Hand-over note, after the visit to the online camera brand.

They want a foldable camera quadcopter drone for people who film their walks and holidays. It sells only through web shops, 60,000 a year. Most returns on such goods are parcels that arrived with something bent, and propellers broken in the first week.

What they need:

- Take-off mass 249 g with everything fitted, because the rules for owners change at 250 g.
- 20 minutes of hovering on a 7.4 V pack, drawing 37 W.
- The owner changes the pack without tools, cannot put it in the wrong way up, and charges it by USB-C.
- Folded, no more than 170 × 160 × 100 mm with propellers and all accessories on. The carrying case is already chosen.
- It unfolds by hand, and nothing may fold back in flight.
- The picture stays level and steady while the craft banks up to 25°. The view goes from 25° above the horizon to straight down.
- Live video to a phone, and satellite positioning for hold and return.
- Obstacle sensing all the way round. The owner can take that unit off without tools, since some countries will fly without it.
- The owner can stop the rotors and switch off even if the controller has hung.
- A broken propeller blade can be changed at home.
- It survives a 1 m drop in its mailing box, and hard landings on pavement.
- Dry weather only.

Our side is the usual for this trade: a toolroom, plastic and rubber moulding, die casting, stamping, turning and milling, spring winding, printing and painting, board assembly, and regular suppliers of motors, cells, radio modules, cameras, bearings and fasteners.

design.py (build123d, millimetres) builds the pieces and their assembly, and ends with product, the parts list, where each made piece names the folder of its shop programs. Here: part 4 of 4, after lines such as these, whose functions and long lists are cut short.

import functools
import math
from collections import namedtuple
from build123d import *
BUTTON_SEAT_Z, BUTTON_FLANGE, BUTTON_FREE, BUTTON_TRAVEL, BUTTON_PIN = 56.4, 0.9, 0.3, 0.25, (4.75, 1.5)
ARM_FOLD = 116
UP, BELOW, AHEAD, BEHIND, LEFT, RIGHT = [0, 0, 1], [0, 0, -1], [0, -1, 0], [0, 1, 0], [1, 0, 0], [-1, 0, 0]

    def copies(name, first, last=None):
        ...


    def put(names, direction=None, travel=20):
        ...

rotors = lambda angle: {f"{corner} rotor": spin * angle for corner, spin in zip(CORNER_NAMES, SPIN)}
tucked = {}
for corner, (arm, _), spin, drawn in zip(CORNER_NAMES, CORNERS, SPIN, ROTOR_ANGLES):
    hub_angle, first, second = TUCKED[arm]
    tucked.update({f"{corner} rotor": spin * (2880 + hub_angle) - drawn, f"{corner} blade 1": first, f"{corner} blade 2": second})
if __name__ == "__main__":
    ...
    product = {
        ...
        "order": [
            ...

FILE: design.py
            {"group": "gimbal", "steps": [put("Lower damper plate-1"), put(copies("Damper", 1, 4), UP), put("Upper damper plate-1", UP), put("@yoke", AHEAD, 40),
                                          put(copies("Gimbal screw", 1, 2), BEHIND), put("@gimbal board", UP), put(copies("Small screw", 5, 8), UP)]},
            put("@gimbal", UP, 50), put(copies("Body screw", 21, 24), UP),
            {"group": "video", "steps": [put("Video module-1"), put("Heat sink-1", BELOW)]},
            {"group": "belly", "steps": [put("Belly cover-1"), put("Downward camera-1", UP), put("@video", UP), put(copies("Small screw", 1, 4), UP)]},
            put("@belly", BELOW), put(copies("Body screw", 13, 16), BELOW),
            {"group": "nose", "steps": [put("Nose band-1"), put(["Left lamp lens-1", "Right lamp lens-1"], BEHIND, 28), put(copies("Nose lamp", 1, 2), BEHIND)]},
            put("@nose", AHEAD, 30), put("Power button-1", UP),
            {"group": "top", "steps": [put("Upper shell-1"), put("GPS module-1", BELOW, 35), put(copies("Body screw", 25, 26), BELOW, 35)]},
            put("@top", UP, 40), put(copies("Shell screw", 1, 6), BELOW, 55),
            {"group": "turret board", "steps": [put("Turret board-1"), put(["Potentiometer-1", "Potentiometer rotor-1"], UP), put("Turret plug-1", BELOW)]},
            {"group": "turret drive", "steps": [put("Turret floor-1"), put("@turret board", UP), put(["Gear motor-1", "Gear motor shaft-1"], UP, 25), put("Turret pinion-1", UP),
                                                put("Turret spindle-1", UP), put("Turret stop ring-1", UP)]},
            {"group": "turret face", "steps": [put("Turret head front-1"), put("Turret lens-1", AHEAD), put("Laser module-1", BEHIND)]},
            {"group": "turret", "steps": [put("Turret base-1"), put("@turret drive", BELOW, 30), put(copies("Case screw", 5, 7), BELOW), put("@turret face", AHEAD, 35),
                                          put("Turret head back-1", BEHIND, 25), put(copies("Case screw", 3, 4), BEHIND)]},
            put("@turret", UP, 25),
            put(copies("Clockwise blade", 1, 4) + copies("Anticlockwise blade", 1, 4), UP), put(copies("Propeller hub", 1, 4), UP), put(copies("Propeller screw", 1, 8), UP),
            {"group": "battery", "steps": [put("Battery case-1"), put("Cell-1", UP, 25), put("Cell-2", UP), put("Pack board-1", UP, 25), put("Battery lid-1", UP)]},
            put("@battery", BEHIND, 85)],
        "show": [
            {"move": {"button": BUTTON_TRAVEL}, "seconds": 0.2},
            {"move": {"button": 0}, "light": True, "seconds": 0.2},
            {"move": {**rotors(540), "turret": 180, "gimbal roll": 18, "gimbal pitch": -25}, "seconds": 1, "steady": True},
            {"move": {**rotors(1440), "turret": -180, "gimbal roll": -18, "gimbal pitch": 20}, "seconds": 1.4, "steady": True},
            {"move": {**rotors(2160), "turret": 0, "gimbal roll": 0, "gimbal pitch": 55}, "seconds": 1.1, "steady": True},
            {"move": {**{name: angle for name, angle in tucked.items() if name.endswith("rotor")}, "gimbal pitch": 0}, "seconds": 1},
            {"move": {**tucked, "front left leg": 90, "front right leg": 90}, "seconds": 0.5},
            {"move": {"front left fold": ARM_FOLD, "front right fold": ARM_FOLD}, "seconds": 0.6},
            {"move": {"rear left fold": ARM_FOLD, "rear right fold": ARM_FOLD}, "seconds": 0.6}],
        "spec": {"grams": 249, "volts": 7.4, "watts": 37, "run_hours": 0.33}}
